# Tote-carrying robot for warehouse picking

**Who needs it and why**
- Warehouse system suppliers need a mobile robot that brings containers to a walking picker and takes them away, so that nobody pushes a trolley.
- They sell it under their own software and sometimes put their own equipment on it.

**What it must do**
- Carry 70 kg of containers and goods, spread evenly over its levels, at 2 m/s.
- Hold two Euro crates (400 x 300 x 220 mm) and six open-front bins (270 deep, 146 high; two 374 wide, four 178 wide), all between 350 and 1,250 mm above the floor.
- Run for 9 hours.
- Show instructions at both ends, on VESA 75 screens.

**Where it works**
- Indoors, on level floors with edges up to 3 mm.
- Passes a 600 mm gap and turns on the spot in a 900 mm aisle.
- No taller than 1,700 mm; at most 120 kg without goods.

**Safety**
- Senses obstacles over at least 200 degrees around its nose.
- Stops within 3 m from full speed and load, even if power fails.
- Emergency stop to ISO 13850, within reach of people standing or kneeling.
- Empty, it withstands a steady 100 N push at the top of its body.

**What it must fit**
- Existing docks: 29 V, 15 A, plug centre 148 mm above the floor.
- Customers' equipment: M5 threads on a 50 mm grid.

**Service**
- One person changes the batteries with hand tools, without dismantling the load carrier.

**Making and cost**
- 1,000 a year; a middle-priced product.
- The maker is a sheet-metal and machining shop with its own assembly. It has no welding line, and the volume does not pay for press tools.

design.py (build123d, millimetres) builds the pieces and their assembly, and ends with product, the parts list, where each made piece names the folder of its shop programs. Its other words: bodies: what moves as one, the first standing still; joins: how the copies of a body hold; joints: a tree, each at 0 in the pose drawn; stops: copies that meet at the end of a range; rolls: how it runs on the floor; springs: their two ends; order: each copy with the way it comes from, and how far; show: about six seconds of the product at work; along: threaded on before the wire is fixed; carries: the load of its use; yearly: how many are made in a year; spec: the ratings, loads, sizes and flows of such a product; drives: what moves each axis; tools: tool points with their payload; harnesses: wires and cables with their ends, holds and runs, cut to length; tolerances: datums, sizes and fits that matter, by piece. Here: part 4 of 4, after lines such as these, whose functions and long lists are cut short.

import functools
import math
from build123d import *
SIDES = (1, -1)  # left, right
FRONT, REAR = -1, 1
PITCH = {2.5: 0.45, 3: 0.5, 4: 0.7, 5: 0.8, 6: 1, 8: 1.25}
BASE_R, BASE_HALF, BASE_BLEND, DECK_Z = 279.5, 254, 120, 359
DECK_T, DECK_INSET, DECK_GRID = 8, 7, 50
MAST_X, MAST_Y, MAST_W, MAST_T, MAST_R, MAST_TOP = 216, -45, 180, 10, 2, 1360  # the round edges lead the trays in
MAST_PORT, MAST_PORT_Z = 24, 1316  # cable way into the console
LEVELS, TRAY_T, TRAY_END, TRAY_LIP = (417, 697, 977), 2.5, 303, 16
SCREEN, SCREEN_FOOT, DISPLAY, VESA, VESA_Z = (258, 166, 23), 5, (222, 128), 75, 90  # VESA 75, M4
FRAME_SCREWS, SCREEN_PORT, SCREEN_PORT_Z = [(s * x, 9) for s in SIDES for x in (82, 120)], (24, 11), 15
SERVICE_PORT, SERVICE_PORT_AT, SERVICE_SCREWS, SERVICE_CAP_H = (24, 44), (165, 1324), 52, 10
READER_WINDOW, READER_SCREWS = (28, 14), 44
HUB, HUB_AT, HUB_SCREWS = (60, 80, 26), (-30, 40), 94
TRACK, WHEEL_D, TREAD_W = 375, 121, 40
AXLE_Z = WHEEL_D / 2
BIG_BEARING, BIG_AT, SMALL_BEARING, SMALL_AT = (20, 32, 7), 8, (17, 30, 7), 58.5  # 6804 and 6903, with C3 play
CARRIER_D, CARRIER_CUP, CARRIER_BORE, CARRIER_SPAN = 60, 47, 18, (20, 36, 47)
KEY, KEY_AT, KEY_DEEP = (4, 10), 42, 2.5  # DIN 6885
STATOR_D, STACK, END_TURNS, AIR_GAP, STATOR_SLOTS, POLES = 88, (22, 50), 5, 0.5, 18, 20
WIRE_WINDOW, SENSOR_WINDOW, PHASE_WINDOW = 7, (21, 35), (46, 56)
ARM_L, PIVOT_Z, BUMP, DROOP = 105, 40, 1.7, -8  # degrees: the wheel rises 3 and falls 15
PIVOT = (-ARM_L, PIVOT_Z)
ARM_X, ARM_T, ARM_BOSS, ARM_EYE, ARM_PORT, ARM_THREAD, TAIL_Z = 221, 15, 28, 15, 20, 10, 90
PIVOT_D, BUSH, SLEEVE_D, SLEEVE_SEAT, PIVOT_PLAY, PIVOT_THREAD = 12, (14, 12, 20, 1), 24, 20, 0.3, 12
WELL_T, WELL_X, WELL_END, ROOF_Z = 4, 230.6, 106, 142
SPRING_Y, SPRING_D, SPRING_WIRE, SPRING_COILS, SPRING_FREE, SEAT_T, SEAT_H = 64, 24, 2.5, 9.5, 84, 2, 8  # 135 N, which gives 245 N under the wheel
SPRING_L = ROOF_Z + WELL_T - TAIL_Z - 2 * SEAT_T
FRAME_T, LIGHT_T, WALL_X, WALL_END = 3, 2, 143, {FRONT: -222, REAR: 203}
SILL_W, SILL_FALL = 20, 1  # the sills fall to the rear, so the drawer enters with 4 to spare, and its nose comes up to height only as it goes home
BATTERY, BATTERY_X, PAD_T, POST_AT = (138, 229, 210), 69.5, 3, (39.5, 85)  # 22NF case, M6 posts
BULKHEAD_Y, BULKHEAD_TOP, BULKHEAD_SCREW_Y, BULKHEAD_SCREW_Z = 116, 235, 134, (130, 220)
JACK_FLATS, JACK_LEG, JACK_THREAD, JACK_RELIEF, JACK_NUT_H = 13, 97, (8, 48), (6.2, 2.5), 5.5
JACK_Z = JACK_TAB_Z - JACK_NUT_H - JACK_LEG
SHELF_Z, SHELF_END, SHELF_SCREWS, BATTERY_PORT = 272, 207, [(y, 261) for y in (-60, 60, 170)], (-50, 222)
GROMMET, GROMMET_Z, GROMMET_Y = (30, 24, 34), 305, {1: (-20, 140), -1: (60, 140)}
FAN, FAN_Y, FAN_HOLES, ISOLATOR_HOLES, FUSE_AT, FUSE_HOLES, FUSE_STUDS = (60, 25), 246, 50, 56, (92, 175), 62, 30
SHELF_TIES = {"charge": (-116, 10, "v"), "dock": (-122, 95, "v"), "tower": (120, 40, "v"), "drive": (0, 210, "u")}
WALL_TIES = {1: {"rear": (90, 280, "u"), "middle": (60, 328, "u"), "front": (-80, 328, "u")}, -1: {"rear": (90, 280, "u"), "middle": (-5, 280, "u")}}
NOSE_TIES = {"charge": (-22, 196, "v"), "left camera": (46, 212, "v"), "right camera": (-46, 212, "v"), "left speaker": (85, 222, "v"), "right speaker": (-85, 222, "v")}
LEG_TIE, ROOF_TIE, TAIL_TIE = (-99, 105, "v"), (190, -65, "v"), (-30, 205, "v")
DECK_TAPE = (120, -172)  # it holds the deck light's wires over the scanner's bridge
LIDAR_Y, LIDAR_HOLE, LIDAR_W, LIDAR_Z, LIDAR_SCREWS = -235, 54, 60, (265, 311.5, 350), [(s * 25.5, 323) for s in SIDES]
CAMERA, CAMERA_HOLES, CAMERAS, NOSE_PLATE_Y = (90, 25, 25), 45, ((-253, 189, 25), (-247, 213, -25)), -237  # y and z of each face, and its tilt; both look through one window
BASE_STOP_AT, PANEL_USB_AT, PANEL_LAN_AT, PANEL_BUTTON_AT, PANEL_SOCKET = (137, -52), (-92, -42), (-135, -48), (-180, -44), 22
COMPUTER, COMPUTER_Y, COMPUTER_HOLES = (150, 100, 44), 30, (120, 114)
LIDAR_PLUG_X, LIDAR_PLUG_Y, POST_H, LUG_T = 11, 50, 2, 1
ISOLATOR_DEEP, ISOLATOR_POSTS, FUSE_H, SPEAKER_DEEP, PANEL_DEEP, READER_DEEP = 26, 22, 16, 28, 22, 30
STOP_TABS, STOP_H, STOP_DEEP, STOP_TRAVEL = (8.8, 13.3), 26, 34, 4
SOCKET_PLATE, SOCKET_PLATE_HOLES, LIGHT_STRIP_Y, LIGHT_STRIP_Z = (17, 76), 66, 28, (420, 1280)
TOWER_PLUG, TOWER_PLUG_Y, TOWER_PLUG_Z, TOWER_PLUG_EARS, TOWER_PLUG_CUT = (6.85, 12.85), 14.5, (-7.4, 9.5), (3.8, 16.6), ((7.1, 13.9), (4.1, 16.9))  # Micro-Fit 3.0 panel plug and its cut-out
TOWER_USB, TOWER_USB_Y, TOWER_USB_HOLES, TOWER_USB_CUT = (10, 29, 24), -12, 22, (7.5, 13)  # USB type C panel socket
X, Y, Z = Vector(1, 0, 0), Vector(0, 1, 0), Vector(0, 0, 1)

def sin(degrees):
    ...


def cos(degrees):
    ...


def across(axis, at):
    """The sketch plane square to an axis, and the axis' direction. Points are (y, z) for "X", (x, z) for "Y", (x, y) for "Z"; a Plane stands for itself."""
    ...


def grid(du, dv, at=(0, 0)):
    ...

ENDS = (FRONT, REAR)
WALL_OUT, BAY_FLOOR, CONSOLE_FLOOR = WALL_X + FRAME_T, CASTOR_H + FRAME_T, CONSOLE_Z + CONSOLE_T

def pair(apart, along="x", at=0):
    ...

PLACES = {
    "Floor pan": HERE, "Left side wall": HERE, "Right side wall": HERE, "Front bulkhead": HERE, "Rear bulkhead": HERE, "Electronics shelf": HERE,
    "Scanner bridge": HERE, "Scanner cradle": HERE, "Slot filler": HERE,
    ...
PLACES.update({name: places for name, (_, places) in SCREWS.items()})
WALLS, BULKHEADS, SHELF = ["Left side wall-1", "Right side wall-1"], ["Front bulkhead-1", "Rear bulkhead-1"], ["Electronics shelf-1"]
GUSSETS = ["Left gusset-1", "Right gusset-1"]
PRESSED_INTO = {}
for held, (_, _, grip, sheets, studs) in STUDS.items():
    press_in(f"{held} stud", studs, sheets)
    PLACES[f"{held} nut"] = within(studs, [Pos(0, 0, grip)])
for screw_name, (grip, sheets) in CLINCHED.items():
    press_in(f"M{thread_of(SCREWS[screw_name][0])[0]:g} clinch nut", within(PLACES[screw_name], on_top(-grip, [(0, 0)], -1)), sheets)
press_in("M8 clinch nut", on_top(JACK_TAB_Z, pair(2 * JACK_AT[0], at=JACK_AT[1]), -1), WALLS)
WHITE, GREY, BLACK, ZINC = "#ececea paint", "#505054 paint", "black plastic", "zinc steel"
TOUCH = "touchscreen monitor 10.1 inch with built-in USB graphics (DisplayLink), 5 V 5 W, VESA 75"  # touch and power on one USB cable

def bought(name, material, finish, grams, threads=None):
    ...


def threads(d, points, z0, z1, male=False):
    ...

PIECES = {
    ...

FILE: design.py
    "USB socket": bought("USB 3 A panel socket M22 with lead", "PA6", BLACK, 15, threads(PANEL_SOCKET, [(0, 0)], -PANEL_DEEP, -0.5, male=True)),
    "Ethernet socket": bought("RJ45 panel socket M22 with lead", "PA6", BLACK, 15, threads(PANEL_SOCKET, [(0, 0)], -PANEL_DEEP, -0.5, male=True)),
    "Socket nut": bought("panel nut M22 x 1", "PA6", BLACK, 1, threads(PANEL_SOCKET, [(0, 0)], -6, -2)),
    "Tower plug": bought("Molex Micro-Fit 3.0 plug housing 2x4 with panel ears, 43020-0800", "PA6", BLACK, 2),
    "Tower USB socket": bought("USB 3 type C panel socket with two M3 inserts, on a lead with a type A plug", "PVC", BLACK, 8, threads(3, pair(TOWER_USB_HOLES, "y"), 0, -6)),
    "Light strip": bought("LED strip 24 V 4 W, 10 x 860, on foam tape", "PVC", "white plastic", 30),
    "Tray knob": bought("star knob screw 24, M6 x 12", "steel", BLACK, 12, threads(6, [(0, 0)], 0, -12, male=True)),  # a nylon grip on a steel screw
    "Touchscreen": bought(TOUCH, "ABS", BLACK, 640, threads(4, grid(VESA, VESA, (0, VESA_Z)), 0, 8)),
    "Touchscreen glass": bought(TOUCH, "glass", "#e4e6e8 plastic", 70),
    "USB hub": bought("industrial USB 3 hub, 4 ports of 1.5 A, 24 V 15 W", "aluminium", "#303034 paint", 180),
    "Code reader": bought("fixed-mount bar code reader, USB 5 V 1 W", "ABS", BLACK, 45, threads(3, pair(READER_SCREWS, at=-3), 0, -5)),
    "Console socket": bought("USB A panel feed-through 24 x 44", "ABS", "#58585c plastic", 20, threads(3, pair(SERVICE_SCREWS, "y"), 0, -5)),
    "Console socket cap": bought("push-in dust cap 24 x 44 for a USB A feed-through", "TPE", "#dcdcdc plastic", 6),
    "Crate": bought("Euro stacking crate 400 x 300 x 220", "PP", "#4166d2 plastic", 1000),
    "Wide bin": bought("open-front bin 374 x 270 x 146", "PP", "#5c94e4 plastic", 600),
    "Narrow bin": bought("open-front bin 178 x 270 x 146", "PP", "#6c9ee6 plastic", 380),
}
PIECES["Jack screw"]["threads"] = threads(JACK_THREAD[0], [(0, 0)], JACK_LEG + JACK_RELIEF[1], JACK_LEG + JACK_THREAD[1], male=True)


def every(name):
    return [f"{name}-{k + 1}" for k in range(len(PLACES[name]))]


def half(name, k):
    """The first (k = 1) or second half of a piece's copies: left or right, front or rear."""
    names = every(name)
    return names[(k - 1) * len(names) // 2:k * len(names) // 2]


def place_of(copy):
    name, number = copy.rsplit("-", 1)
    return PLACES[name][int(number) - 1]


def at_end(name, end):
    return [copy for copy in every(name) if place_of(copy).position.Y * end > 0]


def xyz(vector):
    return [round(v, 4) for v in vector]


def point(copy, *local):
    return xyz((place_of(copy) * Pos(*local)).position)


def way(copy, local=Z):
    return xyz((place_of(copy) * Pos(local)).position - place_of(copy).position)


HANDS = ((1, "left", 1), (2, "right", -1))  # copy number, name, side
ON_ARM = ["Swing arm", "Pivot sleeve", "Outer pivot bush", "Inner pivot bush", "Axle", "Axle grommet", "Axle screw", "Circlip", "Carrier key", "Stator carrier", "Motor stator", "Encoder board",
          "Encoder board screw", "Located bearing inner ring", "Floating bearing inner ring", "Shim", "Wave washer", "Seat stud"]
ON_WHEEL = ["Drum", "Tread", "Motor rotor", "Open end cover", "Closed end cover", "Open cover screw", "Closed cover screw", "Located bearing outer ring",
            "Floating bearing outer ring", "Encoder ring"]
BODIES = {
    "chassis": ["Left side wall-1"],
    **{f"{hand} arm": [c for name in ON_ARM for c in half(name, k)] + [f"Spring seat-{k}"] for k, hand, _ in HANDS},
    **{f"{hand} wheel": [c for name in ON_WHEEL for c in half(name, k)] for k, hand, _ in HANDS},
    **{f"castor {part} {k}": [f"Castor {part}-{k}"] for k in range(1, 5) for part in ("fork", "wheel")},
    **{f"{hand} jack": [f"Jack screw-{k}"] for k, hand, _ in HANDS},
    "drawer roller": ["Roller wheel-1"],
    "base stop": ["Emergency stop head-1"], "console stop": ["Emergency stop head-2"], "socket cap": ["Console socket cap-1"],
}
JOINTS = [
    *[{"name": f"{hand} suspension", "type": "hinge", "on": "chassis", "moves": f"{hand} arm", "at": [s * TRACK / 2, *PIVOT], "axis": [1, 0, 0], "range": [DROOP, BUMP]}
      for _, hand, s in HANDS],
    *[{"name": f"{hand} wheel", "type": "hinge", "on": f"{hand} arm", "moves": f"{hand} wheel", "at": [s * TRACK / 2, 0, AXLE_Z], "axis": [1, 0, 0]} for _, hand, s in HANDS],
    *[{"name": f"castor swivel {k}", "type": "hinge", "on": "chassis", "moves": f"castor fork {k}", "at": point(f"Castor fork-{k}", 0, 0, -10), "axis": [0, 0, 1]} for k in range(1, 5)],
    *[{"name": f"castor roll {k}", "type": "hinge", "on": f"castor fork {k}", "moves": f"castor wheel {k}", "at": point(f"Castor wheel-{k}", 0, 0, 0), "axis": [1, 0, 0]} for k in range(1, 5)],
    *[{"name": f"{hand} jack", "type": "screw", "on": "chassis", "moves": f"{hand} jack", "at": point(f"M8 clinch nut-{k}", 0, 0, 0), "axis": [0, 0, -1], "pitch": PITCH[8],
       "range": [0, 360 * JACK_Z / PITCH[8]], "holds_by": [f"Jack screw-{k}", f"M8 clinch nut-{k}"]} for k, hand, _ in HANDS],
    {"name": "drawer roller", "type": "hinge", "on": "chassis", "moves": "drawer roller", "at": point("Roller wheel-1", 0, 0, 0), "axis": [1, 0, 0]},
    *[{"name": name, "type": "slide", "on": "chassis", "moves": name, "at": point(f"Emergency stop head-{k}", 0, 0, 7), "axis": way(f"Emergency stop head-{k}", -Z), "range": [0, STOP_TRAVEL],
       "holds_by": [f"Emergency stop head-{k}", f"Emergency stop body-{k}"]} for k, name in ((1, "base stop"), (2, "console stop"))],
    {"name": "socket cap", "type": "slide", "on": "chassis", "moves": "socket cap", "at": point("Console socket cap-1", 0, 0, 0), "axis": way("Console socket cap-1"), "range": [0, 20], "loose": True},
]
JOINS = [
    # Bushes, grommets and clinch parts are drawn at the size of their holes, without the oversize or knurl that they are sold with
    # Both outer rings are pressed in with retaining compound, and the drum is primed under its tread
    *[[f"{a}-{k}", f"{b}-{k}", how] for k in (1, 2) for a, b, how in (
        ("Tread", "Drum", "overmould"), ("Motor rotor", "Drum", "glue"), ("Motor stator", "Stator carrier", "glue"), ("Stator carrier", "Axle", "press"), ("Encoder ring", "Open end cover", "glue"),
        ("Located bearing outer ring", "Open end cover", "press"), ("Floating bearing outer ring", "Closed end cover", "press"),
        ("Pivot sleeve", "Swing arm", "press"), ("Outer pivot bush", "Pivot sleeve", "press"), ("Inner pivot bush", "Pivot sleeve", "press"),
        ("Axle grommet", "Axle", "press"), ("Clamp pad", "Battery clamp", "glue"))],
    *[[boot, screw, "press"] for boot, screw in zip(every("Terminal boot"), every("Battery terminal screw"))],
    *[[f"Skirt standoff-{k}", f"{hand.title()} drive bracket-1", "press"] for k, hand, _ in HANDS],
    *[[c, f"{hand.title()} side wall-1", "press"] for k, hand, _ in HANDS for c in half("Motor board standoff", k)],
    *[[copy, sheet, "press"] for copy, sheet in PRESSED_INTO.items()],
    *[[c, "Electronics shelf-1", "press"] for c in every("Main board standoff")],
    *[[c, "Console pan-1", "press"] for c in every("Console board standoff")],
    *[[c, f"{on}-{k}", "glue"] for k in (1, 2) for name, on in (("Diffuser", "Upright cover"), ("Light strip", "Upright")) for c in half(name, k)],  # on 0.5 foam tape that takes up the acrylic's growth
    ["Battery pad-1", "Floor pan-1", "glue"], ["Tower plug-1", "Socket plate-1", "snap"],
    ["Light board-1", "Deck-1", "glue"], ["Light lens-1", "Deck-1", "glue"],  # on insulating tape, and prised off from above
    *[[tote, tray, "rests"] for tote, tray in (("Crate-1", "Low tray-1"), ("Crate-2", "Low tray-2"), ("Wide bin-1", "Front tray-2"), ("Wide bin-2", "Rear tray-1"), ("Narrow bin-1", "Front tray-1"),
                                               ("Narrow bin-2", "Front tray-1"), ("Narrow bin-3", "Rear tray-2"), ("Narrow bin-4", "Rear tray-2"))],
]


def put(copies, come_from=None, travel=400):
    step = {"put": [copies] if isinstance(copies, str) else copies}
    return step if come_from is None else {**step, "from": xyz(come_from), "travel": travel}


def bring(copies, along, travel):
    """Steps that bring copies in along their own axes."""
    ways = {}
    for copy in copies:
        ways.setdefault(tuple(way(copy, along)), []).append(copy)
    return [put(alike, come_from, travel) for come_from, alike in ways.items()]


def fit(name, k=0, along=Z, travel=40):
    return bring(half(name, k) if k else every(name), along, travel)


def pressed(kind, sheet):
    return [copy for copy in PRESSED_INTO if PRESSED_INTO[copy] == sheet and kind in copy]


def clinched(sheet):
    """A sheet, then the nuts and studs that are pressed into it."""
    return [put(sheet), *bring(pressed("nut", sheet), Z, 10), *bring(pressed("stud", sheet), -Z, 20)]


def lead(copies, *moves):
    """A step by several straight moves, from the copies' place outward."""
    return {"put": copies, "path": [xyz(move) for move in moves]}


def group(name, *steps):
    return {"group": name, "steps": list(steps)}


def drive_steps(k, hand, s):
    inboard = -s * X
    return [
        group(f"{hand} open cover", put(f"Open end cover-{k}"), put([f"Located bearing {ring} ring-{k}" for ring in ("outer", "inner")], inboard, 30), *fit("Encoder ring", k)),
        group(f"{hand} closed cover", put(f"Closed end cover-{k}"), put([f"Floating bearing {ring} ring-{k}" for ring in ("outer", "inner")], -inboard, 30)),
        group(f"{hand} stator", put(f"Stator carrier-{k}"), *fit("Motor stator", k, travel=60), *fit("Encoder board", k), *fit("Encoder board screw", k)),
        group(f"{hand} drum", put(f"Drum-{k}"), *fit("Tread", k, -Z, 60), *fit("Motor rotor", k, travel=60)),  # the tread is moulded in place
        group(f"{hand} arm", put(f"Swing arm-{k}"), *fit("Pivot sleeve", k), *fit("Outer pivot bush", k), *fit("Inner pivot bush", k), *fit("Seat stud", k), put(f"Spring seat-{k}", Z, 30)),
        group(f"{hand} motor", put(f"Axle-{k}"), *fit("Axle grommet", k, -Z), put(f"@{hand} open cover", inboard, 80), *fit("Circlip", k, travel=60), *fit("Carrier key", k, X, 60), put(f"@{hand} stator", inboard, 80),
              put(f"@{hand} drum", inboard, 80), *fit("Open cover screw", k), *fit("Shim", k), *fit("Wave washer", k), put(f"@{hand} closed cover", inboard, 40), *fit("Closed cover screw", k),
              put(f"@{hand} arm", -inboard, 100), *fit("Axle screw", k)),
        group(f"{hand} cap", put(f"Spring cap-{k}"), put(f"Spring seat-{k + 2}", -Z, 30), *fit("Seat screw", k)),
        group(f"{hand} drive", *clinched(f"{hand.title()} drive bracket-1"), *fit("Skirt standoff", k), put(f"Bump buffer-{k}", s * X, 40), *fit("Bump buffer screw", k), put(f"Droop buffer-{k}", s * X, 40),
              *fit("Droop buffer screw", k), lead([f"@{hand} motor"], -15 * Y, -160 * Z), *fit("Pivot shaft", k, -Z, 100), *fit("Pivot keeper", k), *fit("Pivot screw", k), *fit("Keeper screw", k),
              *fit("Suspension spring", k, travel=90), put(f"@{hand} cap", Z, 50), *fit("Spring cap screw", k)),
        group(f"{hand} wall", *clinched(WALLS[k - 1]), *fit("Motor board standoff", k, -Z), *fit("Wall grommet", k)),
    ]


def stop_steps(k):
    out = Vector(way(f"Emergency stop body-{k}"))
    return [put([f"Emergency stop {part}-{k}" for part in ("body", "head")], out, 60), *[put(f"Emergency stop {part}-{k}", -out, 40) for part in ("nut", "contacts")]]


def castor_steps(end):
    castors = zip(*[at_end(f"Castor {part}", end) for part in ("plate", "fork", "wheel")])
    return [*[put(list(castor), -Z, 100) for castor in castors], put(at_end("Castor screw", end), -Z, 30), put(at_end("Castor nut", end), Z, 30)]


ORDER = [
    *[step for hand in HANDS for step in drive_steps(*hand)],
    *[group(sheet.lower(), *clinched(sheet)) for sheet in ("Front bulkhead-1", *GUSSETS, *every("Screen frame"))],
    group("floor pan", *clinched("Floor pan-1"), put(["Roller bracket-1", "Roller wheel-1"], -Z, 80), *fit("Roller screw", travel=80), *fit("Roller nut")),
    group("cradle", put("Scanner cradle-1"), put("Laser scanner-1", -Y, 60), *fit("Scanner screw", travel=80), *fit("Levelling screw"), *fit("Levelling nut")),
    group("scanner", *clinched("Scanner bridge-1"), lead(["@cradle"], -10 * Z, -90 * Y)),
    group("sockets", put("Socket plate-1"), *fit("Tower plug", along=-Z), *fit("Tower USB socket", along=-Z), *fit("Tower USB screw")),
    *[group(f"clamp {k}", put(f"Clamp pad-{k}"), put(f"Battery clamp-{k}", Z, 40)) for k in (1, 2)],
    group("tail", *clinched("Tail bracket-1"), *fit("Battery isolator", travel=80), *fit("Isolator screw"), *fit("Isolator terminal screw")),
    # the battery drawer is wired on the bench, from above: the two main posts get their leads and boots first, and the link closes the string last
    group("battery drawer", *clinched("Rear bulkhead-1"), *castor_steps(REAR), put("@floor pan", -Z), *fit("Pan screw", travel=200), put("@tail", Y), *fit("Tail bracket screw", travel=120),
          *fit("Fuse holder", travel=160), *fit("Fuse holder nut"), *fit("Fuse terminal screw"), put("Battery pad-1", Z), put("Battery-1", Z), put("Battery-2", Z),
          put("@clamp 1", Z, 40), put("@clamp 2", Z, 40), *fit("Battery clamp screw"),
          *fit("Battery terminal screw", 2), *fit("Terminal boot", 2), *fit("Battery terminal screw", 1), *fit("Terminal boot", 1)),
    group("stop panel", *clinched("Stop panel-1"), *stop_steps(1)),
    group("nose", *clinched("Nose bracket-1"), *[put([f"Depth camera-{k}", f"Camera window-{k}"], X, 100) for k in (1, 2)], *fit("Camera screw"), *fit("Charging socket"), *fit("Charging socket screw")),
    group("service panel", *clinched("Service panel-1"), *fit("USB socket"), *fit("Ethernet socket"), *fit("Socket nut", along=-Z), *fit("Power button"), *fit("Power button nut", along=-Z)),
    group("shelf", *clinched("Electronics shelf-1"), *fit("Main board standoff", along=-Z), *fit("Shelf grommet"), *fit("Main board"), *fit("Main board screw"), *fit("Computer"), *fit("Computer screw", travel=60),
          *fit("Fan"), *fit("Fan screw")),
    group("deck", put("Deck-1"), *fit("Light board"), *fit("Light lens"), put("@sockets", Z, 40), *fit("Socket plate screw")),
    *[group(f"{hand} cover", put(f"Upright cover-{k}"), put(half("Diffuser", k), -s * X, 40), put(f"Trim strip-{k}", s * X, 20), *fit("Trim screw", k)) for k, hand, s in HANDS],
    group("console pan", *clinched("Console pan-1"), *fit("Console board standoff", along=-Z), *fit("Console board", travel=80), *fit("Console board screw", travel=80), *fit("USB hub", travel=80),
          *fit("Hub nut", travel=80), put("Code reader-1", Y, 60), *fit("Reader screw")),
    group("console top", put("Console top-1"), *[lead([nut], 8 * Z, -end * 60 * Y, -60 * Z) for nut, end in zip(pressed("nut", "Console top-1"), sorted(2 * ENDS))],
          *stop_steps(2), *fit("Console socket", along=-Z), *fit("Console socket screw"), *fit("Console socket cap"), *fit("Blind grommet"),
          *[put(f"@screen frame-{k}", way(f"Screen frame-{k}"), 40) for k in (1, 2)], *fit("Frame screw"),
          *[put([f"Touchscreen-{k}", f"Touchscreen glass-{k}"], way(f"Touchscreen-{k}", Y), 180) for k in (1, 2)], *fit("Screen screw")),
    # chassis and running gear
    put("@left wall"), put("@front bulkhead-1", -X), put("@right wall", -X), *fit("Bulkhead screw"), *castor_steps(FRONT),
    put("@left drive", X), put("@right drive", -X), *fit("Drive bracket nut", travel=110),
    put("@nose", -Y), *fit("Nose bracket screw", travel=300),
    # electronics; their shelf slides in from the rear
    put("@shelf", Y), *fit("Shelf screw"), *fit("Speaker"), *fit("Speaker screw"), *fit("Aerial"), *fit("Aerial nut"),
    *fit("Motor board", travel=100), *fit("Motor board screw", travel=100), put("@stop panel", X), put("@service panel", -X), *fit("Panel screw"),
    put("Slot filler-1", -Y), *fit("Filler screw", travel=200), put("@deck", Z), *fit("Deck screw"),
    # Scanner, drawer and skins come off again under a standing tower. The drawer rolls in from behind, up the sills, and takes one plug; at a battery change it passes the lowered jacks
    put("@scanner", -Y), *fit("Bridge screw"), put("Front collar-1", -Y), *fit("Front collar screw", travel=200),
    put("@battery drawer", Vector(0, cos(SILL_FALL), -sin(SILL_FALL))), *fit("Drawer screw"), *fit("Wall foot screw"), *fit("Jack screw", along=-Z, travel=90),
    # the rear collar steps aside to pass over the stop button
    lead(["Rear collar-1"], 60 * Y, 3.5 * X, 300 * Y), *fit("Rear collar screw"), put("Front skirt-1", -Y), put("Rear skirt-1", Y), *fit("Skirt screw"), *fit("Seam screw"),
    # tower
    *fit("Foot"), *fit("Sole screw", travel=220), *fit("Upright", travel=220), *fit("Foot screw"), put(every("Tray bearer"), -Y, 600), *fit("Bearer screw"),
    *fit("Light strip", along=X), put("@left gusset-1", Z), put("@right gusset-1", Z), *fit("Gusset screw"), put("Cross bar-1", Y), *fit("Cross bar screw"), put("@console pan", Z), *fit("Console pan screw", travel=100),
    put("@left cover", X), put("@right cover", -X), *fit("Cover screw"), put("@console top", Z), *fit("Console top screw"), *fit("Stay screw"),
    put("Low tray-1", -Y), put("Low tray-2", Y), *fit("Low tray screw"), put(every("Tray ledge"), -Y), *fit("Tray knob"), put(every("Front tray"), -Y), put(every("Rear tray"), Y), *fit("Tray screw"),
    *[lead([copy], 16 * Z, end * 400 * Y) for name in ("Crate", "Wide bin", "Narrow bin") for k, end in enumerate(ENDS, 1) for copy in half(name, k)],
]


# ---------------------------------------------------------------- wiring

def on_board(copy, ref, **more):
    return {"board": copy, "ref": ref, **more}


def main(ref, **more):
    return on_board("Main board-1", ref, **more)


def on_unit(copy, by, at, out, row=None, **more):
    """An end on a bought unit, in that unit's own frame."""
    return {"on": copy, "by": by, "at": point(copy, *at), "out": way(copy, out), **({"row": way(copy, row)} if row is not None else {}), **more}


def port(copy, size, by, out, along, z):
    """A socket in one of the four upright faces of a box."""
    row = X if out.Y else Y
    return on_unit(copy, by, Vector(out.X * size[0] / 2, out.Y * size[1] / 2, z) + row * along, out, row, keyed="labels")


computer, hub = functools.partial(port, "Computer-1", COMPUTER), functools.partial(port, "USB hub-1", HUB)


def battery_post(k, end, out, **more):
    turn = SIDES[k - 1]
    return on_unit(f"Battery-{k}", "ring M6", (-POST_AT[0], turn * end * POST_AT[1], BATTERY[2] + POST_H), turn * out, Z, **more)


def stop_tabs(k):
    copy = f"Emergency stop contacts-{k}"
    return on_unit(copy, "spade 2.8", (0, 0, -STOP_DEEP), -Z, pins={pin: point(copy, x, y, -STOP_DEEP) for pin, (x, y) in zip(("11", "12", "21", "22"), grid(*STOP_TABS))})


def tie(copy, axis, face, place, lift, **more):
    """A cable tie through a pair of slots; the bundle's middle lies lift off the sheet's face."""
    plane = across(axis, face + lift)[0]
    return {"tie": copy, "at": xyz(plane.from_local_coords(place[:2])), "along": xyz(plane.x_dir if place[2] == "u" else plane.y_dir), **more}


def wall_tie(side, name, lift):
    return tie(f"{'Left' if side > 0 else 'Right'} side wall-1", "X", side * (WALL_OUT if lift > 0 else WALL_X), WALL_TIES[side][name], side * lift)


def shelf_tie(name, lift):
    return tie("Electronics shelf-1", "Z", SHELF_Z if lift > 0 else SHELF_Z - LIGHT_T, SHELF_TIES[name], lift)


def nose_tie(name, lift):
    return tie("Front bulkhead-1", "Y", -BULKHEAD_Y - FRAME_T, NOSE_TIES[name], -lift)


def pan_tape(x, y, along):
    return {"tape": {"by": "tape", "on": "Console pan-1", "at": [x, y, CONSOLE_FLOOR + 2], "along": xyz(along)}}


def mast_tapes(y, lift):
    return {f"tape {k}": {"by": "tape", "on": "Upright-1", "at": point("Upright-1", MAST_T + lift, y, z), "along": [0, 0, 1]} for k, z in enumerate(MAST_TAPES, 1)}


def harness(name, after, ends, runs, holds=None, wires=(), cable=None, covers=(), cables=()):
    """A run lists ends and holds by name, and the points it is led through; FREE_LENGTHS gives the cable between them. The first runs take the covers."""
    lengths, laid = iter(FREE_LENGTHS.get(name, ())), []
    for run in runs:
        via = []
        for stop in run:
            via += [xyz(stop)] if not isinstance(stop, str) else [stop] if stop == run[-1] else [stop, next(lengths, 0)]
        laid.append({"via": via, "cover": covers[len(laid)]} if len(laid) < len(covers) else via)
    cables = [{"kind": cable[0], "d": cable[1], "from": runs[0][0], "to": runs[0][-1]}] if cable else list(cables)
    return {"name": name, "after": after, "ends": ends, "holds": holds or {}, "runs": laid, "wires": list(wires), "cables": cables}


def supply(net, a, b, size, amps, plus=(1, 1), minus=(2, 2)):
    return [[net, f"{a}.{plus[0]}", f"{b}.{plus[1]}", f"{size} red", amps], ["GND", f"{a}.{minus[0]}", f"{b}.{minus[1]}", f"{size} black", amps]]


def straight(a, b, size, cores):
    """Pin to like pin: (net, colour, amps) from pin 1 on."""
    return [[net, f"{a}.{pin}", f"{b}.{pin}", f"{size} {colour}", amps] for pin, (net, colour, amps) in enumerate(cores, 1)]


def screened(cable, a, b, cores, drain):
    """A screened cable from pin to like pin; its drain wire has a pin of its own."""
    pins = [*enumerate(cores, 1), (drain, ("GND", "bare", 0))]
    return {"kind": cable[0], "d": cable[1], "from": a, "to": b, "cores": [[net, str(pin), str(pin), colour, amps] for pin, (net, colour, amps) in pins]}


def stop_wires(nets):
    return [[net, f"plug.{pin}", f"stop.{tab}", f"AWG22 {colour}", 0.2] for pin, (net, tab, colour) in enumerate(zip(nets, (11, 21, 12, 22), ("yellow", "orange") * 2), 1)]


def wheel_harnesses(k, hand, s):
    bracket, board, title = f"{hand.title()} drive bracket-1", f"Motor board-{k}", hand.title()
    late = {"fitted_in_place": True, "after": half("Motor board screw", k)[-1]}
    axle = functools.partial(point, f"Axle-{k}", 0)
    sensor, phase, loop = sum(SENSOR_WINDOW) / 2 + 2, STACK[1] + END_TURNS / 2, s * (WELL_X + 10)
    outside = list(WALL_TIES[s])[:k]
    return [
        harness(f"{title} motor leads", f"Motor stator-{k}",
                {"coils": on_unit(f"Motor stator-{k}", "lead", (0, -CARRIER_D / 2 - 1, phase), Y, X, pitch=1.8), "encoder": on_board(f"Encoder board-{k}", "J1", out=xyz(-s * X)),
                 "jacket": {"by": "strip", "at": axle(0, 16), "along": [1, 0, 0], "body": f"{hand} arm"}, "bridge": on_board(board, "J2", **late), "input": on_board(board, "J4", **late)},
                [["seal", (loop, -24, AXLE_Z), (loop, -72, AXLE_Z), "leg", (loop, LEG_TIE[0], 145), (s * 218, -ARM_L, 162), "roof"], ["coils", axle(-8, phase), axle(-1.5, 42), axle(-1.5, 24), "seal"],
                 ["encoder", axle(10, sensor), "jacket"], ["jacket", "seal"], ["roof", (s * 172, -12, 151), "bridge"], ["roof", (s * 180, -s * 42, 175), "input"]],
                {"seal": {"by": f"Axle grommet-{k}", "at": axle(0, 6), "along": [1, 0, 0], "after": f"@{hand} stator"},
                 "leg": tie(bracket, "X", s * (WELL_X + WELL_T), LEG_TIE, s * 2.8, after=f"@{hand} cap"), "roof": tie(bracket, "Z", ROOF_Z + WELL_T, (s * ROOF_TIE[0], *ROOF_TIE[1:]), 2.8, after=f"@{hand} cap")},
                straight("coils", "bridge", "AWG18 PTFE", [("U", "yellow", 7.5), ("V", "green", 7.5), ("W", "blue", 7.5)]) + straight("encoder", "jacket", "AWG30 PTFE", ENCODER_CORES),
                covers=["braid", "sleeve", "sleeve"], cables=[screened(ENCODER_CABLE, "input", "jacket", ENCODER_CORES, 8)]),
        harness(f"{title} drive loom", "Motor board screw-8",
                {"feed": main(f"J{2 + k}", keyed="labels"), "bus": main(f"J{4 + k}", keyed="labels"), "inlet": on_board(board, "J1"), "node": on_board(board, "J3")},
                [["fork", *[(-28, 196, 300), (-50, 166, 312), (-95, 176, 318)] * (s < 0), (s * WALL_X, GROMMET_Y[s][1], GROMMET_Z + 3), (s * 166, 125, 292), *outside], ["feed", "fork"], ["bus", "fork"],
                 [outside[-1], (s * 185, s * 52, 252), "inlet"], [outside[-1], (s * 165, s * 48, 288), (s * 204, s * 48 - 12, 280), (s * 198, s * 48, 250), "node"]],
                {"fork": {"at": [112, 168, 322], "along": [0.8, -0.6, 0]} if s > 0 else shelf_tie("drive", 3.6), **{name: wall_tie(s, name, 3.6) for name in outside}},
                supply(f"V{hand.upper()}>VMOT", "feed", "inlet", "AWG16 silicone", 7.5, (2, 2), (1, 1)),
                covers=["braid"], cables=[screened(BUS_CABLE, "bus", "node", BUS_CORES + [("GND>SIDE", "grey", 0.001)] * (s > 0), 7)]),
    ]


def side_harnesses(k, hand, s):
    title, strips = hand.title(), half("Light strip", k)
    return [
        harness(f"{('Lower', 'Upper')[k - 1]} camera cable", "Shelf screw-6", {"camera": on_unit(f"Depth camera-{k}", "USB-C", (CAMERA[0] / 2, 0, 10), X, Z), "host": computer("USB-A", -Y, s * 58, 26)},
                [["camera", (s * 85, -205, 185), (s * 52, -150, 165), "tie", (s * 48, -130, 242), (s * 62, -104, 254), (s * 92, -60, 250), (s * 105, -47, SHELF_Z), (s * 85, -68, 298), "host"]], {"tie": nose_tie(f"{hand} camera", 2)}, cable=USB),
        harness(f"{title} aerial cable", "Aerial nut-2", {"aerial": on_unit(f"Aerial-{k}", "SMA", (0, 0, -11), -Z), "radio": computer("SMA", -Y, s * 34, 12)},
                [["aerial", (s * 100, -72, 288), (s * 55, -66, 282), "radio"]], cable=("coax", 1.8)),
        harness(f"{title} light leads", "Console pan screw-4",
                {**{end: on_unit(copy, "lead", (1.5, 0, LIGHT_STRIP_Z[1]), Z, Y) for end, copy in zip("ab", strips)}, "plug": on_board("Console board-1", f"J{3 + k}", keyed="labels")},
                [["fork", "tape", "plug"], ["a", point(strips[0], 10, -12, 1316), "fork"], ["b", point(strips[1], 10, 12, 1316), "fork"]],
                {"fork": {"by": "tape", "on": f"Upright-{k}", "at": point(f"Upright-{k}", MAST_T / 2, 0, MAST_PORT_Z + MAST_PORT / 2 - 2), "along": [1, 0, 0]}} | pan_tape(140 if s > 0 else -85, MAST_Y + 8, X),
                [[net, f"plug.{pin}", end, f"AWG24 {colour}", 0.17] for pin, (net, end, colour) in enumerate(zip(("VGLOW", f"STRIP_{hand.upper()}") * 2, ("a.1", "a.2", "b.1", "b.2"), ("red", "white") * 2), 1)], covers=["sleeve"]),
        harness(f"{('Front', 'Rear')[k - 1]} screen cable", "Console pan screw-4", {"hub": hub("USB-A", -s * Y, -18, 15), "screen": on_unit(f"Touchscreen-{k}", "USB-C", (0, SCREEN_PORT_Z, 0), -Z, X)},
                [["hub", "tape", "screen"]], pan_tape(-60, HUB_AT[1] - s * 130, Y), cable=USB),
    ]


USB, LAN, HEAVY = ("USB cable", 3.5), ("Cat6", 3.6), "AWG12 silicone"
ENCODER_CABLE, BUS_CABLE = ("7x0.05 screened robot cable, FEP", 3.2), ("3x2x0.14 screened twisted-pair cable", 4)
MAST_TAPES = range(445, 1260, 135)
ENCODER_CORES = [("+3V3", "red", 0.02), ("GND", "black", 0.02), ("SCK", "yellow", 0.001), ("MISO", "green", 0.001), ("MOSI", "blue", 0.001), ("CS", "white", 0.001), ("WINDING", "grey", 0.001)]
BUS_CORES = [("VAUX", "red", 0.05), ("GND", "black", 0.05), ("RS485_A", "white", 0.03), ("RS485_B", "blue", 0.03), ("RELEASE", "orange", 0.06)]
TOWER_CORES = [("VTOWER", "red", 1.3), ("STOP_A1", "yellow", 0.2), ("STOP_B1", "orange", 0.06), ("GLOW_LEFT", "white", 0.001),
               ("GND", "black", 1.3), ("STOP_A2", "brown", 0.2), ("STOP_B2", "violet", 0.06), ("GLOW_RIGHT", "grey", 0.001)]

FREE_LENGTHS = {
    "Left motor leads": [150, 135, 75, 36, 10, 90, 70], "Left drive loom": [110, 75, 58, 100, 150], "Right motor leads": [150, 135, 75, 36, 10, 90, 145],
    "Right drive loom": [275, 100, 90, 130, 105, 150], "Battery link": [40], "Fuse lead": [120], "Isolator lead": [145], "Battery cable": [140, 95, 69, 145],
    "Charging leads": [140, 255, 90, 120], "Fan leads": [110], "Computer supply": [115], "Main board patch cable": [145], "Speaker loom": [110, 230, 110, 260],
    "Lower camera cable": [180, 240], "Left aerial cable": [120], "Left light leads": [105, 75, 70, 70], "Front screen cable": [75, 225], "Upper camera cable": [195, 240],
    "Right aerial cable": [120], "Right light leads": [155, 165, 70, 70], "Rear screen cable": [75, 175], "Service USB lead": [130], "Service Ethernet lead": [125],
    "Nose loom": [145, 135, 105, 180, 100, 150], "Scanner data cable": [120], "Base stop leads": [130], "Button leads": [115], "Tower feed": [110, 225],
    "Tower USB feed": [205], "Tower loom": [71, 136, 136, 136, 136, 136, 136, 215], "Tower USB cable": [68, 136, 136, 136, 136, 136, 136, 200, 125], "Hub supply": [110],
    "Reader lead": [145, 115], "Console socket lead": [165, 75], "Console stop leads": [175],
}

# Rails: lasting current, and fuse against what its wire bears
#   VBAT       24 V, 19 A   two 12 V blocks in series > 30 A fuse > isolator > main board J1 (battery cable, AWG12 silicone: 38 A)
#   VDOCK      29 V, 15 A   the dock's charger > docking socket > J2 (charging leads, AWG14 silicone: 28 A) > ideal diode > 20 A fuse > VBAT; the socket's pins are never fed from the battery
#   VLEFT, VRIGHT  24 V, 7.5 A, 15 A peak each   VBAT > stop relays K1 and K2 in series > 15 A fuses > J3, J4 (drive looms, AWG16 silicone: 21 A)
#   +24V       24 V, 3.2 A  VBAT > 6.3 A fuse > 5 A step-down regulator: it keeps the charging voltage from all bought units
#   VCOMPUTER 1.5 A, VSCANNER 0.2 A, VTOWER 1.3 A   from +24V, each through an electronic breaker > J8, J9, J10; VLAMP (fan, deck light, button ring) through a 0.5 A fuse
#   VAUX       24 V, 0.5 A  VBAT > 2 A fuse > power switch: the boards' logic; through a 0.5 A fuse VSTOP (stop channels)
#   RELEASE    24 V, 0.1 A  only while both stop channels are closed and the controller agrees: precharge, and the brake relay K3 of each motor board
#   USB        5 V          cameras from the computer, 0.4 A each; screens (1 A each), reader and console socket from the hub, 3 A
# Loads and inputs
#   Hub motors: motor board J2; their encoders and thermistors: motor board J4, by the screened cable of the motor leads. They brake through the bridge; without RELEASE, on a star
#     of 1.2 ohm resistors (4 N m at 2 m/s, which the treads pass), and at rest their windings are shorted. They have no holding brake: the robot is for level floors with edges
#     up to 3 mm, at 0.8 m/s2 in starts and bends and 1.3 m/s2 in stops
#   Motor boards: RS-485 from main board J5, J6, by the screened twisted pairs of the drive looms. Main board: Ethernet J7 to the computer
#   Stop buttons: VSTOP > J11 > base button > J10 > tower > console button > coils of K1 and K2, on two channels; either one, or an unplugged tower, cuts the drives and brakes them
#   Power and reset button J12; fan J13; deck light J14 and scanner supply J9 (nose loom); upright lights: console board J4, J5
#   Scanner, cameras, aerials, speakers and service sockets: the computer, each by its own cable
HARNESSES = [
    *[h for hand in HANDS for h in wheel_harnesses(*hand)],
    harness("Battery link", "Terminal boot-4", {"a": battery_post(1, FRONT, -X), "b": battery_post(2, FRONT, X)}, [["a", "b"]], wires=[["+12V", "a.1", "b.1", HEAVY + " blue", 19]]),
    harness("Fuse lead", "Fuse holder nut-2", {"plus": battery_post(1, REAR, Y, after="Battery clamp screw-4"), "fuse": on_unit("Fuse holder-1", "ring M5", (0, FUSE_STUDS / 2, FUSE_H), X, Z)},
            [["plus", (32, 130, 240), (50, 138, 200), "fuse"]], wires=[["VPACK", "plus.1", "fuse.1", HEAVY + " red", 19]], covers=["sleeve"]),
    harness("Isolator lead", "Isolator screw-2", {"fuse": on_unit("Fuse holder-1", "ring M5", (0, -FUSE_STUDS / 2, FUSE_H), X, Z, after="Fuse holder nut-2"),
                                                  "switch": on_unit("Battery isolator-1", "ring M5", (-ISOLATOR_POSTS / 2, 0, -ISOLATOR_DEEP), Y, -Z)},
            [["fuse", (30, 150, 175), (12, 195, 185), "switch"]], wires=[["VFUSED", "fuse.1", "switch.1", HEAVY + " red", 19]]),
    harness("Battery cable", "Isolator screw-2", {"switch": on_unit("Battery isolator-1", "ring M5", (ISOLATOR_POSTS / 2, 0, -ISOLATOR_DEEP), Y, -Z),
                                                  "minus": battery_post(2, REAR, Y, after="Battery clamp screw-4"), "plug": main("J1", after="@battery drawer")},
            [["fork", (*BATTERY_PORT, SHELF_Z), (-51, 208, 330), "plug"], ["switch", "fork"], ["minus", (-30, 122, 243), "tie", (-38, 160, 180), "fork"]],
            {"fork": {"at": [*BATTERY_PORT, 235], "along": [0, 0, 1]}, "tie": tie("Rear bulkhead-1", "Y", BULKHEAD_Y + FRAME_T, TAIL_TIE, 2.5, after="Fuse holder nut-2")},
            [["VBAT", "switch.1", "plug.2", HEAVY + " red", 19], ["GND", "minus.1", "plug.1", HEAVY + " black", 19]]),
    harness("Charging leads", "Shelf screw-6", {"dock": on_unit("Charging socket-1", "lead", (0, -4, -10), -Z, X, pitch=8), "plug": main("J2")},
            [["dock", (-15, -160, 150), "nose", (-26, -126, 232), (-44, -112, 252), (-66, -84, 252), (-90, -40, 252), (-105, -40, SHELF_Z), (-112, -20, 288), "shelf", "corner", (-122, 140, 305), (-108, 152, 326), "plug"]],
            {"nose": nose_tie("charge", 3.8), "shelf": shelf_tie("charge", 3.8), "corner": shelf_tie("dock", 3.8)}, supply("VDOCK", "dock", "plug", "AWG14 silicone", 15, (1, 2), (2, 1))),
    harness("Fan leads", "Fan screw-4", {"fan": on_unit("Fan-1", "lead", (-FAN[0] / 2, 0, 8), -X, Y), "plug": main("J13")}, [["fan", (74, 216, 312), "plug"]],
            wires=straight("plug", "fan", "AWG24", [("VLAMP", "red", 0.1), ("FAN", "black", 0.1)])),
    harness("Computer supply", "Computer screw-4", {"plug": main("J8"), "inlet": computer("pluggable 5.08 2", X, 32, 18)}, [["plug", (108, 120, 316), (108, 80, 298), "inlet"]],
            wires=supply("VCOMPUTER", "plug", "inlet", "AWG20", 1.5)),
    harness("Main board patch cable", "Computer screw-4", {"board": main("J7"), "host": computer("RJ45", -X, 38, 26)}, [["board", (-80, 114, 338), (-118, 90, 312), "host"]], cable=LAN),
    harness("Speaker loom", "Speaker screw-8", {"amp": computer("JST PH 4", -Y, 12, 10), **{hand: on_unit(f"Speaker-{k}", "lead", (0, 8, -SPEAKER_DEEP), -Z, X) for k, hand, _ in HANDS}},
            [[hand, (s * 92, -150, 180), f"{hand} tie", (s * 86, -127, 244), (s * 96, -90, 250), (s * 110, -50, SHELF_Z), (s * 85, -36, 279), "amp"] for _, hand, s in HANDS],
            {f"{hand} tie": nose_tie(f"{hand} speaker", 1.6) for _, hand, _ in HANDS},
            [[f"SPEAKER_{hand.upper()}_{pole}", f"amp.{2 * k + n - 2}", f"{hand}.{n}", f"AWG24 {colour}", 0.5] for k, hand, _ in HANDS for n, pole, colour in ((1, "P", "white"), (2, "N", "grey"))]),
    *[h for hand in HANDS for h in side_harnesses(*hand)],
    harness("Service USB lead", "Panel screw-6", {"socket": on_unit("USB socket-1", "lead", (0, 0, -PANEL_DEEP), -Z), "host": computer("USB-A", -X, -4, 26)},
            [["socket", (-WALL_X, GROMMET_Y[-1][0] - 6, GROMMET_Z), "host"]], cable=USB),
    harness("Service Ethernet lead", "Panel screw-6", {"socket": on_unit("Ethernet socket-1", "lead", (0, 0, -PANEL_DEEP), -Z), "host": computer("RJ45", -X, 18, 26)},
            [["socket", (-WALL_X, GROMMET_Y[-1][0] + 4, GROMMET_Z), "host"]], cable=LAN),
    harness("Nose loom", "Filler screw-2", {"feed": main("J9"), "driver": main("J14"), "light": on_board("Light board-1", "J1"),
                                             "scanner": on_unit("Laser scanner-1", "M12 5", (LIDAR_PLUG_X, LIDAR_PLUG_Y, LIDAR_Z[2] - 10), Y, after="@scanner")},
            [["middle", "front"], ["feed", (120, 135, 325), "middle"], ["driver", (110, 100, 325), "middle"], ["front", (105, -120, 335), (45, -112, 338), "scanner"],
             ["front", "tape", (66, -240, 322), "light"]],
            {name: wall_tie(1, name, -2.6) for name in ("middle", "front")} | {"tape": {"by": "tape", "on": "Deck-1", "at": [*DECK_TAPE, DECK_Z - DECK_T - 2], "along": [0, 1, 0], "after": "@deck"}},
            supply("VSCANNER", "feed", "scanner", "AWG22", 0.2, (1, 1), (2, 3)) + straight("driver", "light", "AWG26", [("VLAMP", "red", 0.03), ("BLUE", "blue", 0.02), ("RED", "brown", 0.02)]), covers=["braid"]),
    harness("Scanner data cable", "Filler screw-2", {"scanner": on_unit("Laser scanner-1", "M12 4", (-LIDAR_PLUG_X, LIDAR_PLUG_Y, LIDAR_Z[2] - 10), Y, after="@scanner"), "host": computer("RJ45", -Y, -LIDAR_PLUG_X, 28)},
            [["scanner", (-LIDAR_PLUG_X, -90, 326), "host"]], cable=LAN),
    harness("Base stop leads", "Panel screw-6", {"stop": stop_tabs(1), "plug": main("J11")}, [["stop", (WALL_X, GROMMET_Y[1][1], GROMMET_Z - 5), (112, 160, 312), "plug"]],
            wires=stop_wires(("VSTOP", "VSTOP", "STOP_A1", "STOP_B1"))),
    harness("Button leads", "Panel screw-6", {"button": on_unit("Power button-1", "lead", (0, 0, -PANEL_DEEP), -Z, X), "plug": main("J12")},
            [["button", (-WALL_X, GROMMET_Y[-1][1], GROMMET_Z - 5), (-104, 118, 303), "plug"]],
            wires=straight("plug", "button", "AWG24", [("BUTTON", "white", 0.001), ("GND", "black", 0.001), ("VLAMP", "red", 0.02), ("GND", "black", 0.02)])),
    harness("Tower feed", "Panel screw-6", {"plug": main("J10"), "deck": on_unit("Tower plug-1", "Micro-Fit 2x4", (0, 0, TOWER_PLUG_Z[0]), -Z, Y) | {"on": "Socket plate-1", "drawn": "Tower plug-1"}},
            [["plug", (116, 98, 305), "shelf", (WALL_X, GROMMET_Y[1][0] + 3, GROMMET_Z - 3), (200, 0, 285), "deck"]], {"shelf": shelf_tie("tower", 3.4)}, straight("plug", "deck", "AWG22", TOWER_CORES), covers=["braid"]),
    harness("Tower USB feed", "Panel screw-6", {"host": computer("USB-A", X, -38, 28), "deck": on_unit("Tower USB socket-1", "lead", (0, 0, -TOWER_USB[2]), -Z)},
            [["host", (WALL_X, GROMMET_Y[1][0] - 4, GROMMET_Z + 3), (205, -40, 270), "deck"]], cable=USB),
    harness("Tower loom", "Console pan screw-4", {"deck": on_unit("Tower plug-1", "Micro-Fit 2x4", (0, 0, TOWER_PLUG_Z[1]), Z, Y), "plug": on_board("Console board-1", "J1")},
            [["deck", *mast_tapes(0, 0), (238, MAST_Y + 5, 1292), (MAST_X, MAST_Y + 4, MAST_PORT_Z - 2), (130, -66, 1322), "plug"]], mast_tapes(9, 3.4), straight("deck", "plug", "AWG22", TOWER_CORES), covers=["braid"]),
    harness("Tower USB cable", "Console pan screw-4", {"deck": on_unit("Tower USB socket-1", "USB-C", (0, 0, 0), Z, Y), "hub": hub("USB-C", X, 15, 15)},
            [["deck", *mast_tapes(0, 0), (238, MAST_Y - 6, 1292), (MAST_X, MAST_Y - 5, MAST_PORT_Z - 4), "tape", "hub"]], mast_tapes(-9, 2) | pan_tape(125, 10, X), cable=USB),
    harness("Hub supply", "Hub nut-2", {"plug": on_board("Console board-1", "J3"), "inlet": hub("pluggable 3.81 2", X, -20, 14)}, [["plug", (48, -25, 1305), "inlet"]], wires=supply("VHUB", "plug", "inlet", "AWG22", 0.7)),
    harness("Reader lead", "Reader screw-2", {"reader": on_unit("Code reader-1", "lead", (18, 0, -READER_DEEP), -Z), "hub": hub("USB-A", -Y, 18, 15)}, [["reader", "tape", "hub"]], pan_tape(0, -130, Y), cable=USB),
    harness("Console socket lead", "Console pan screw-4", {"socket": on_unit("Console socket-1", "USB-A", (0, 0, -PANEL_DEEP), -Z, Y), "hub": hub("USB-A", Y, 18, 15)}, [["socket", "tape", "hub"]], pan_tape(30, 150, X), cable=USB),
    harness("Console stop leads", "Console pan screw-4", {"stop": stop_tabs(2), "plug": on_board("Console board-1", "J2")}, [["stop", (90, -170, 1320), "plug"]],
            wires=stop_wires(("STOP_A1", "STOP_B1", "STOP_A2", "STOP_B2"))),
]

product = {
    "name": "Warehouse tote-picking mobile robot",
    "yearly": 1000,
    "pieces": PIECES,
    "bodies": BODIES,
    "joins": JOINS,
    "joints": JOINTS,
    "stops": [{"joint": f"{hand} suspension", "at": at, "between": [f"Swing arm-{k}", f"{which} buffer-{k}"]} for k, hand, _ in HANDS for which, at in (("Bump", BUMP), ("Droop", DROOP))],
    "springs": [{"copy": f"Suspension spring-{k}", "from": ["chassis", [s * ARM_X, SPRING_Y, TAIL_Z + SEAT_T + SPRING_L]], "to": [f"{hand} arm", [s * ARM_X, SPRING_Y, TAIL_Z + SEAT_T]]} for k, hand, s in HANDS],
    "drives": [{"joint": f"{hand} wheel", "by": [f"Motor stator-{k}", f"Motor rotor-{k}"], "rated": 4.5, "peak": 9, "speed": 1895, "brake": False} for k, hand, _ in HANDS],  # 2 m/s
    "rolls": {"along": [0, -1, 0], "wheels": [[f"{hand} wheel", f"Tread-{k}"] for k, hand, _ in HANDS] + [[f"castor roll {k}", f"Castor wheel-{k}"] for k in range(1, 5)]},
    "tools": [{"on": "Rear tray-1", "at": [0, MAST_Y + 20, LEVELS[1]], "payload_kg": 70}],
    "carries": [{"on": [copy], "newtons": 120} for name in ("Low tray", "Front tray", "Rear tray") for copy in every(name)],
    "tolerances": {  # press fits of made pieces: 0.04 tight, and 0.027 at the least
        "Axle": {"features": [{"at": [-CARRIER_BORE / 2, 0, KEY_AT], "size": "js6"}, {"at": [BIG_BEARING[0] / 2, 0, BIG_AT + 3], "size": "js6"},
                              {"at": [SMALL_BEARING[0] / 2, 0, SMALL_AT + 3], "size": "js6"}]},
        "Stator carrier": {"features": [{"at": [-CARRIER_BORE / 2, 0, KEY_AT], "size": "JS6"}]},
        "Open end cover": {"features": [{"at": [0, 0, BIG_AT + 3], "size": "JS6"}]}, "Closed end cover": {"features": [{"at": [0, 0, SMALL_AT + 3], "size": "JS6"}]},
        "Pivot sleeve": {"features": [{"at": [SLEEVE_SEAT / 2, 0, -8], "size": "js6"}]}, "Swing arm": {"features": [{"at": [-ARM_L, PIVOT_Z - AXLE_Z, 0], "size": "JS6"}]}},
    "order": ORDER,
    "harnesses": HARNESSES,
    "show": [{"light": True, "seconds": 0.5}, {"move": {"roll": 900}, "seconds": 2}, {"move": {"left suspension": BUMP, "right suspension": BUMP}, "seconds": 0.5},
             {"move": {"left suspension": 0, "right suspension": 0}, "seconds": 0.5}, {"move": {"roll": 0}, "seconds": 2},
             {"move": {"console stop": STOP_TRAVEL}, "seconds": 0.3}, {"move": {"console stop": 0}, "seconds": 0.3}],
    "spec": {"grams": 100000,
             "size": [510, 640, 1505], "volts": 24, "watts": 120, "run_hours": 9, "mates": [["Screen frame-1", "VESA 75"]]},
}
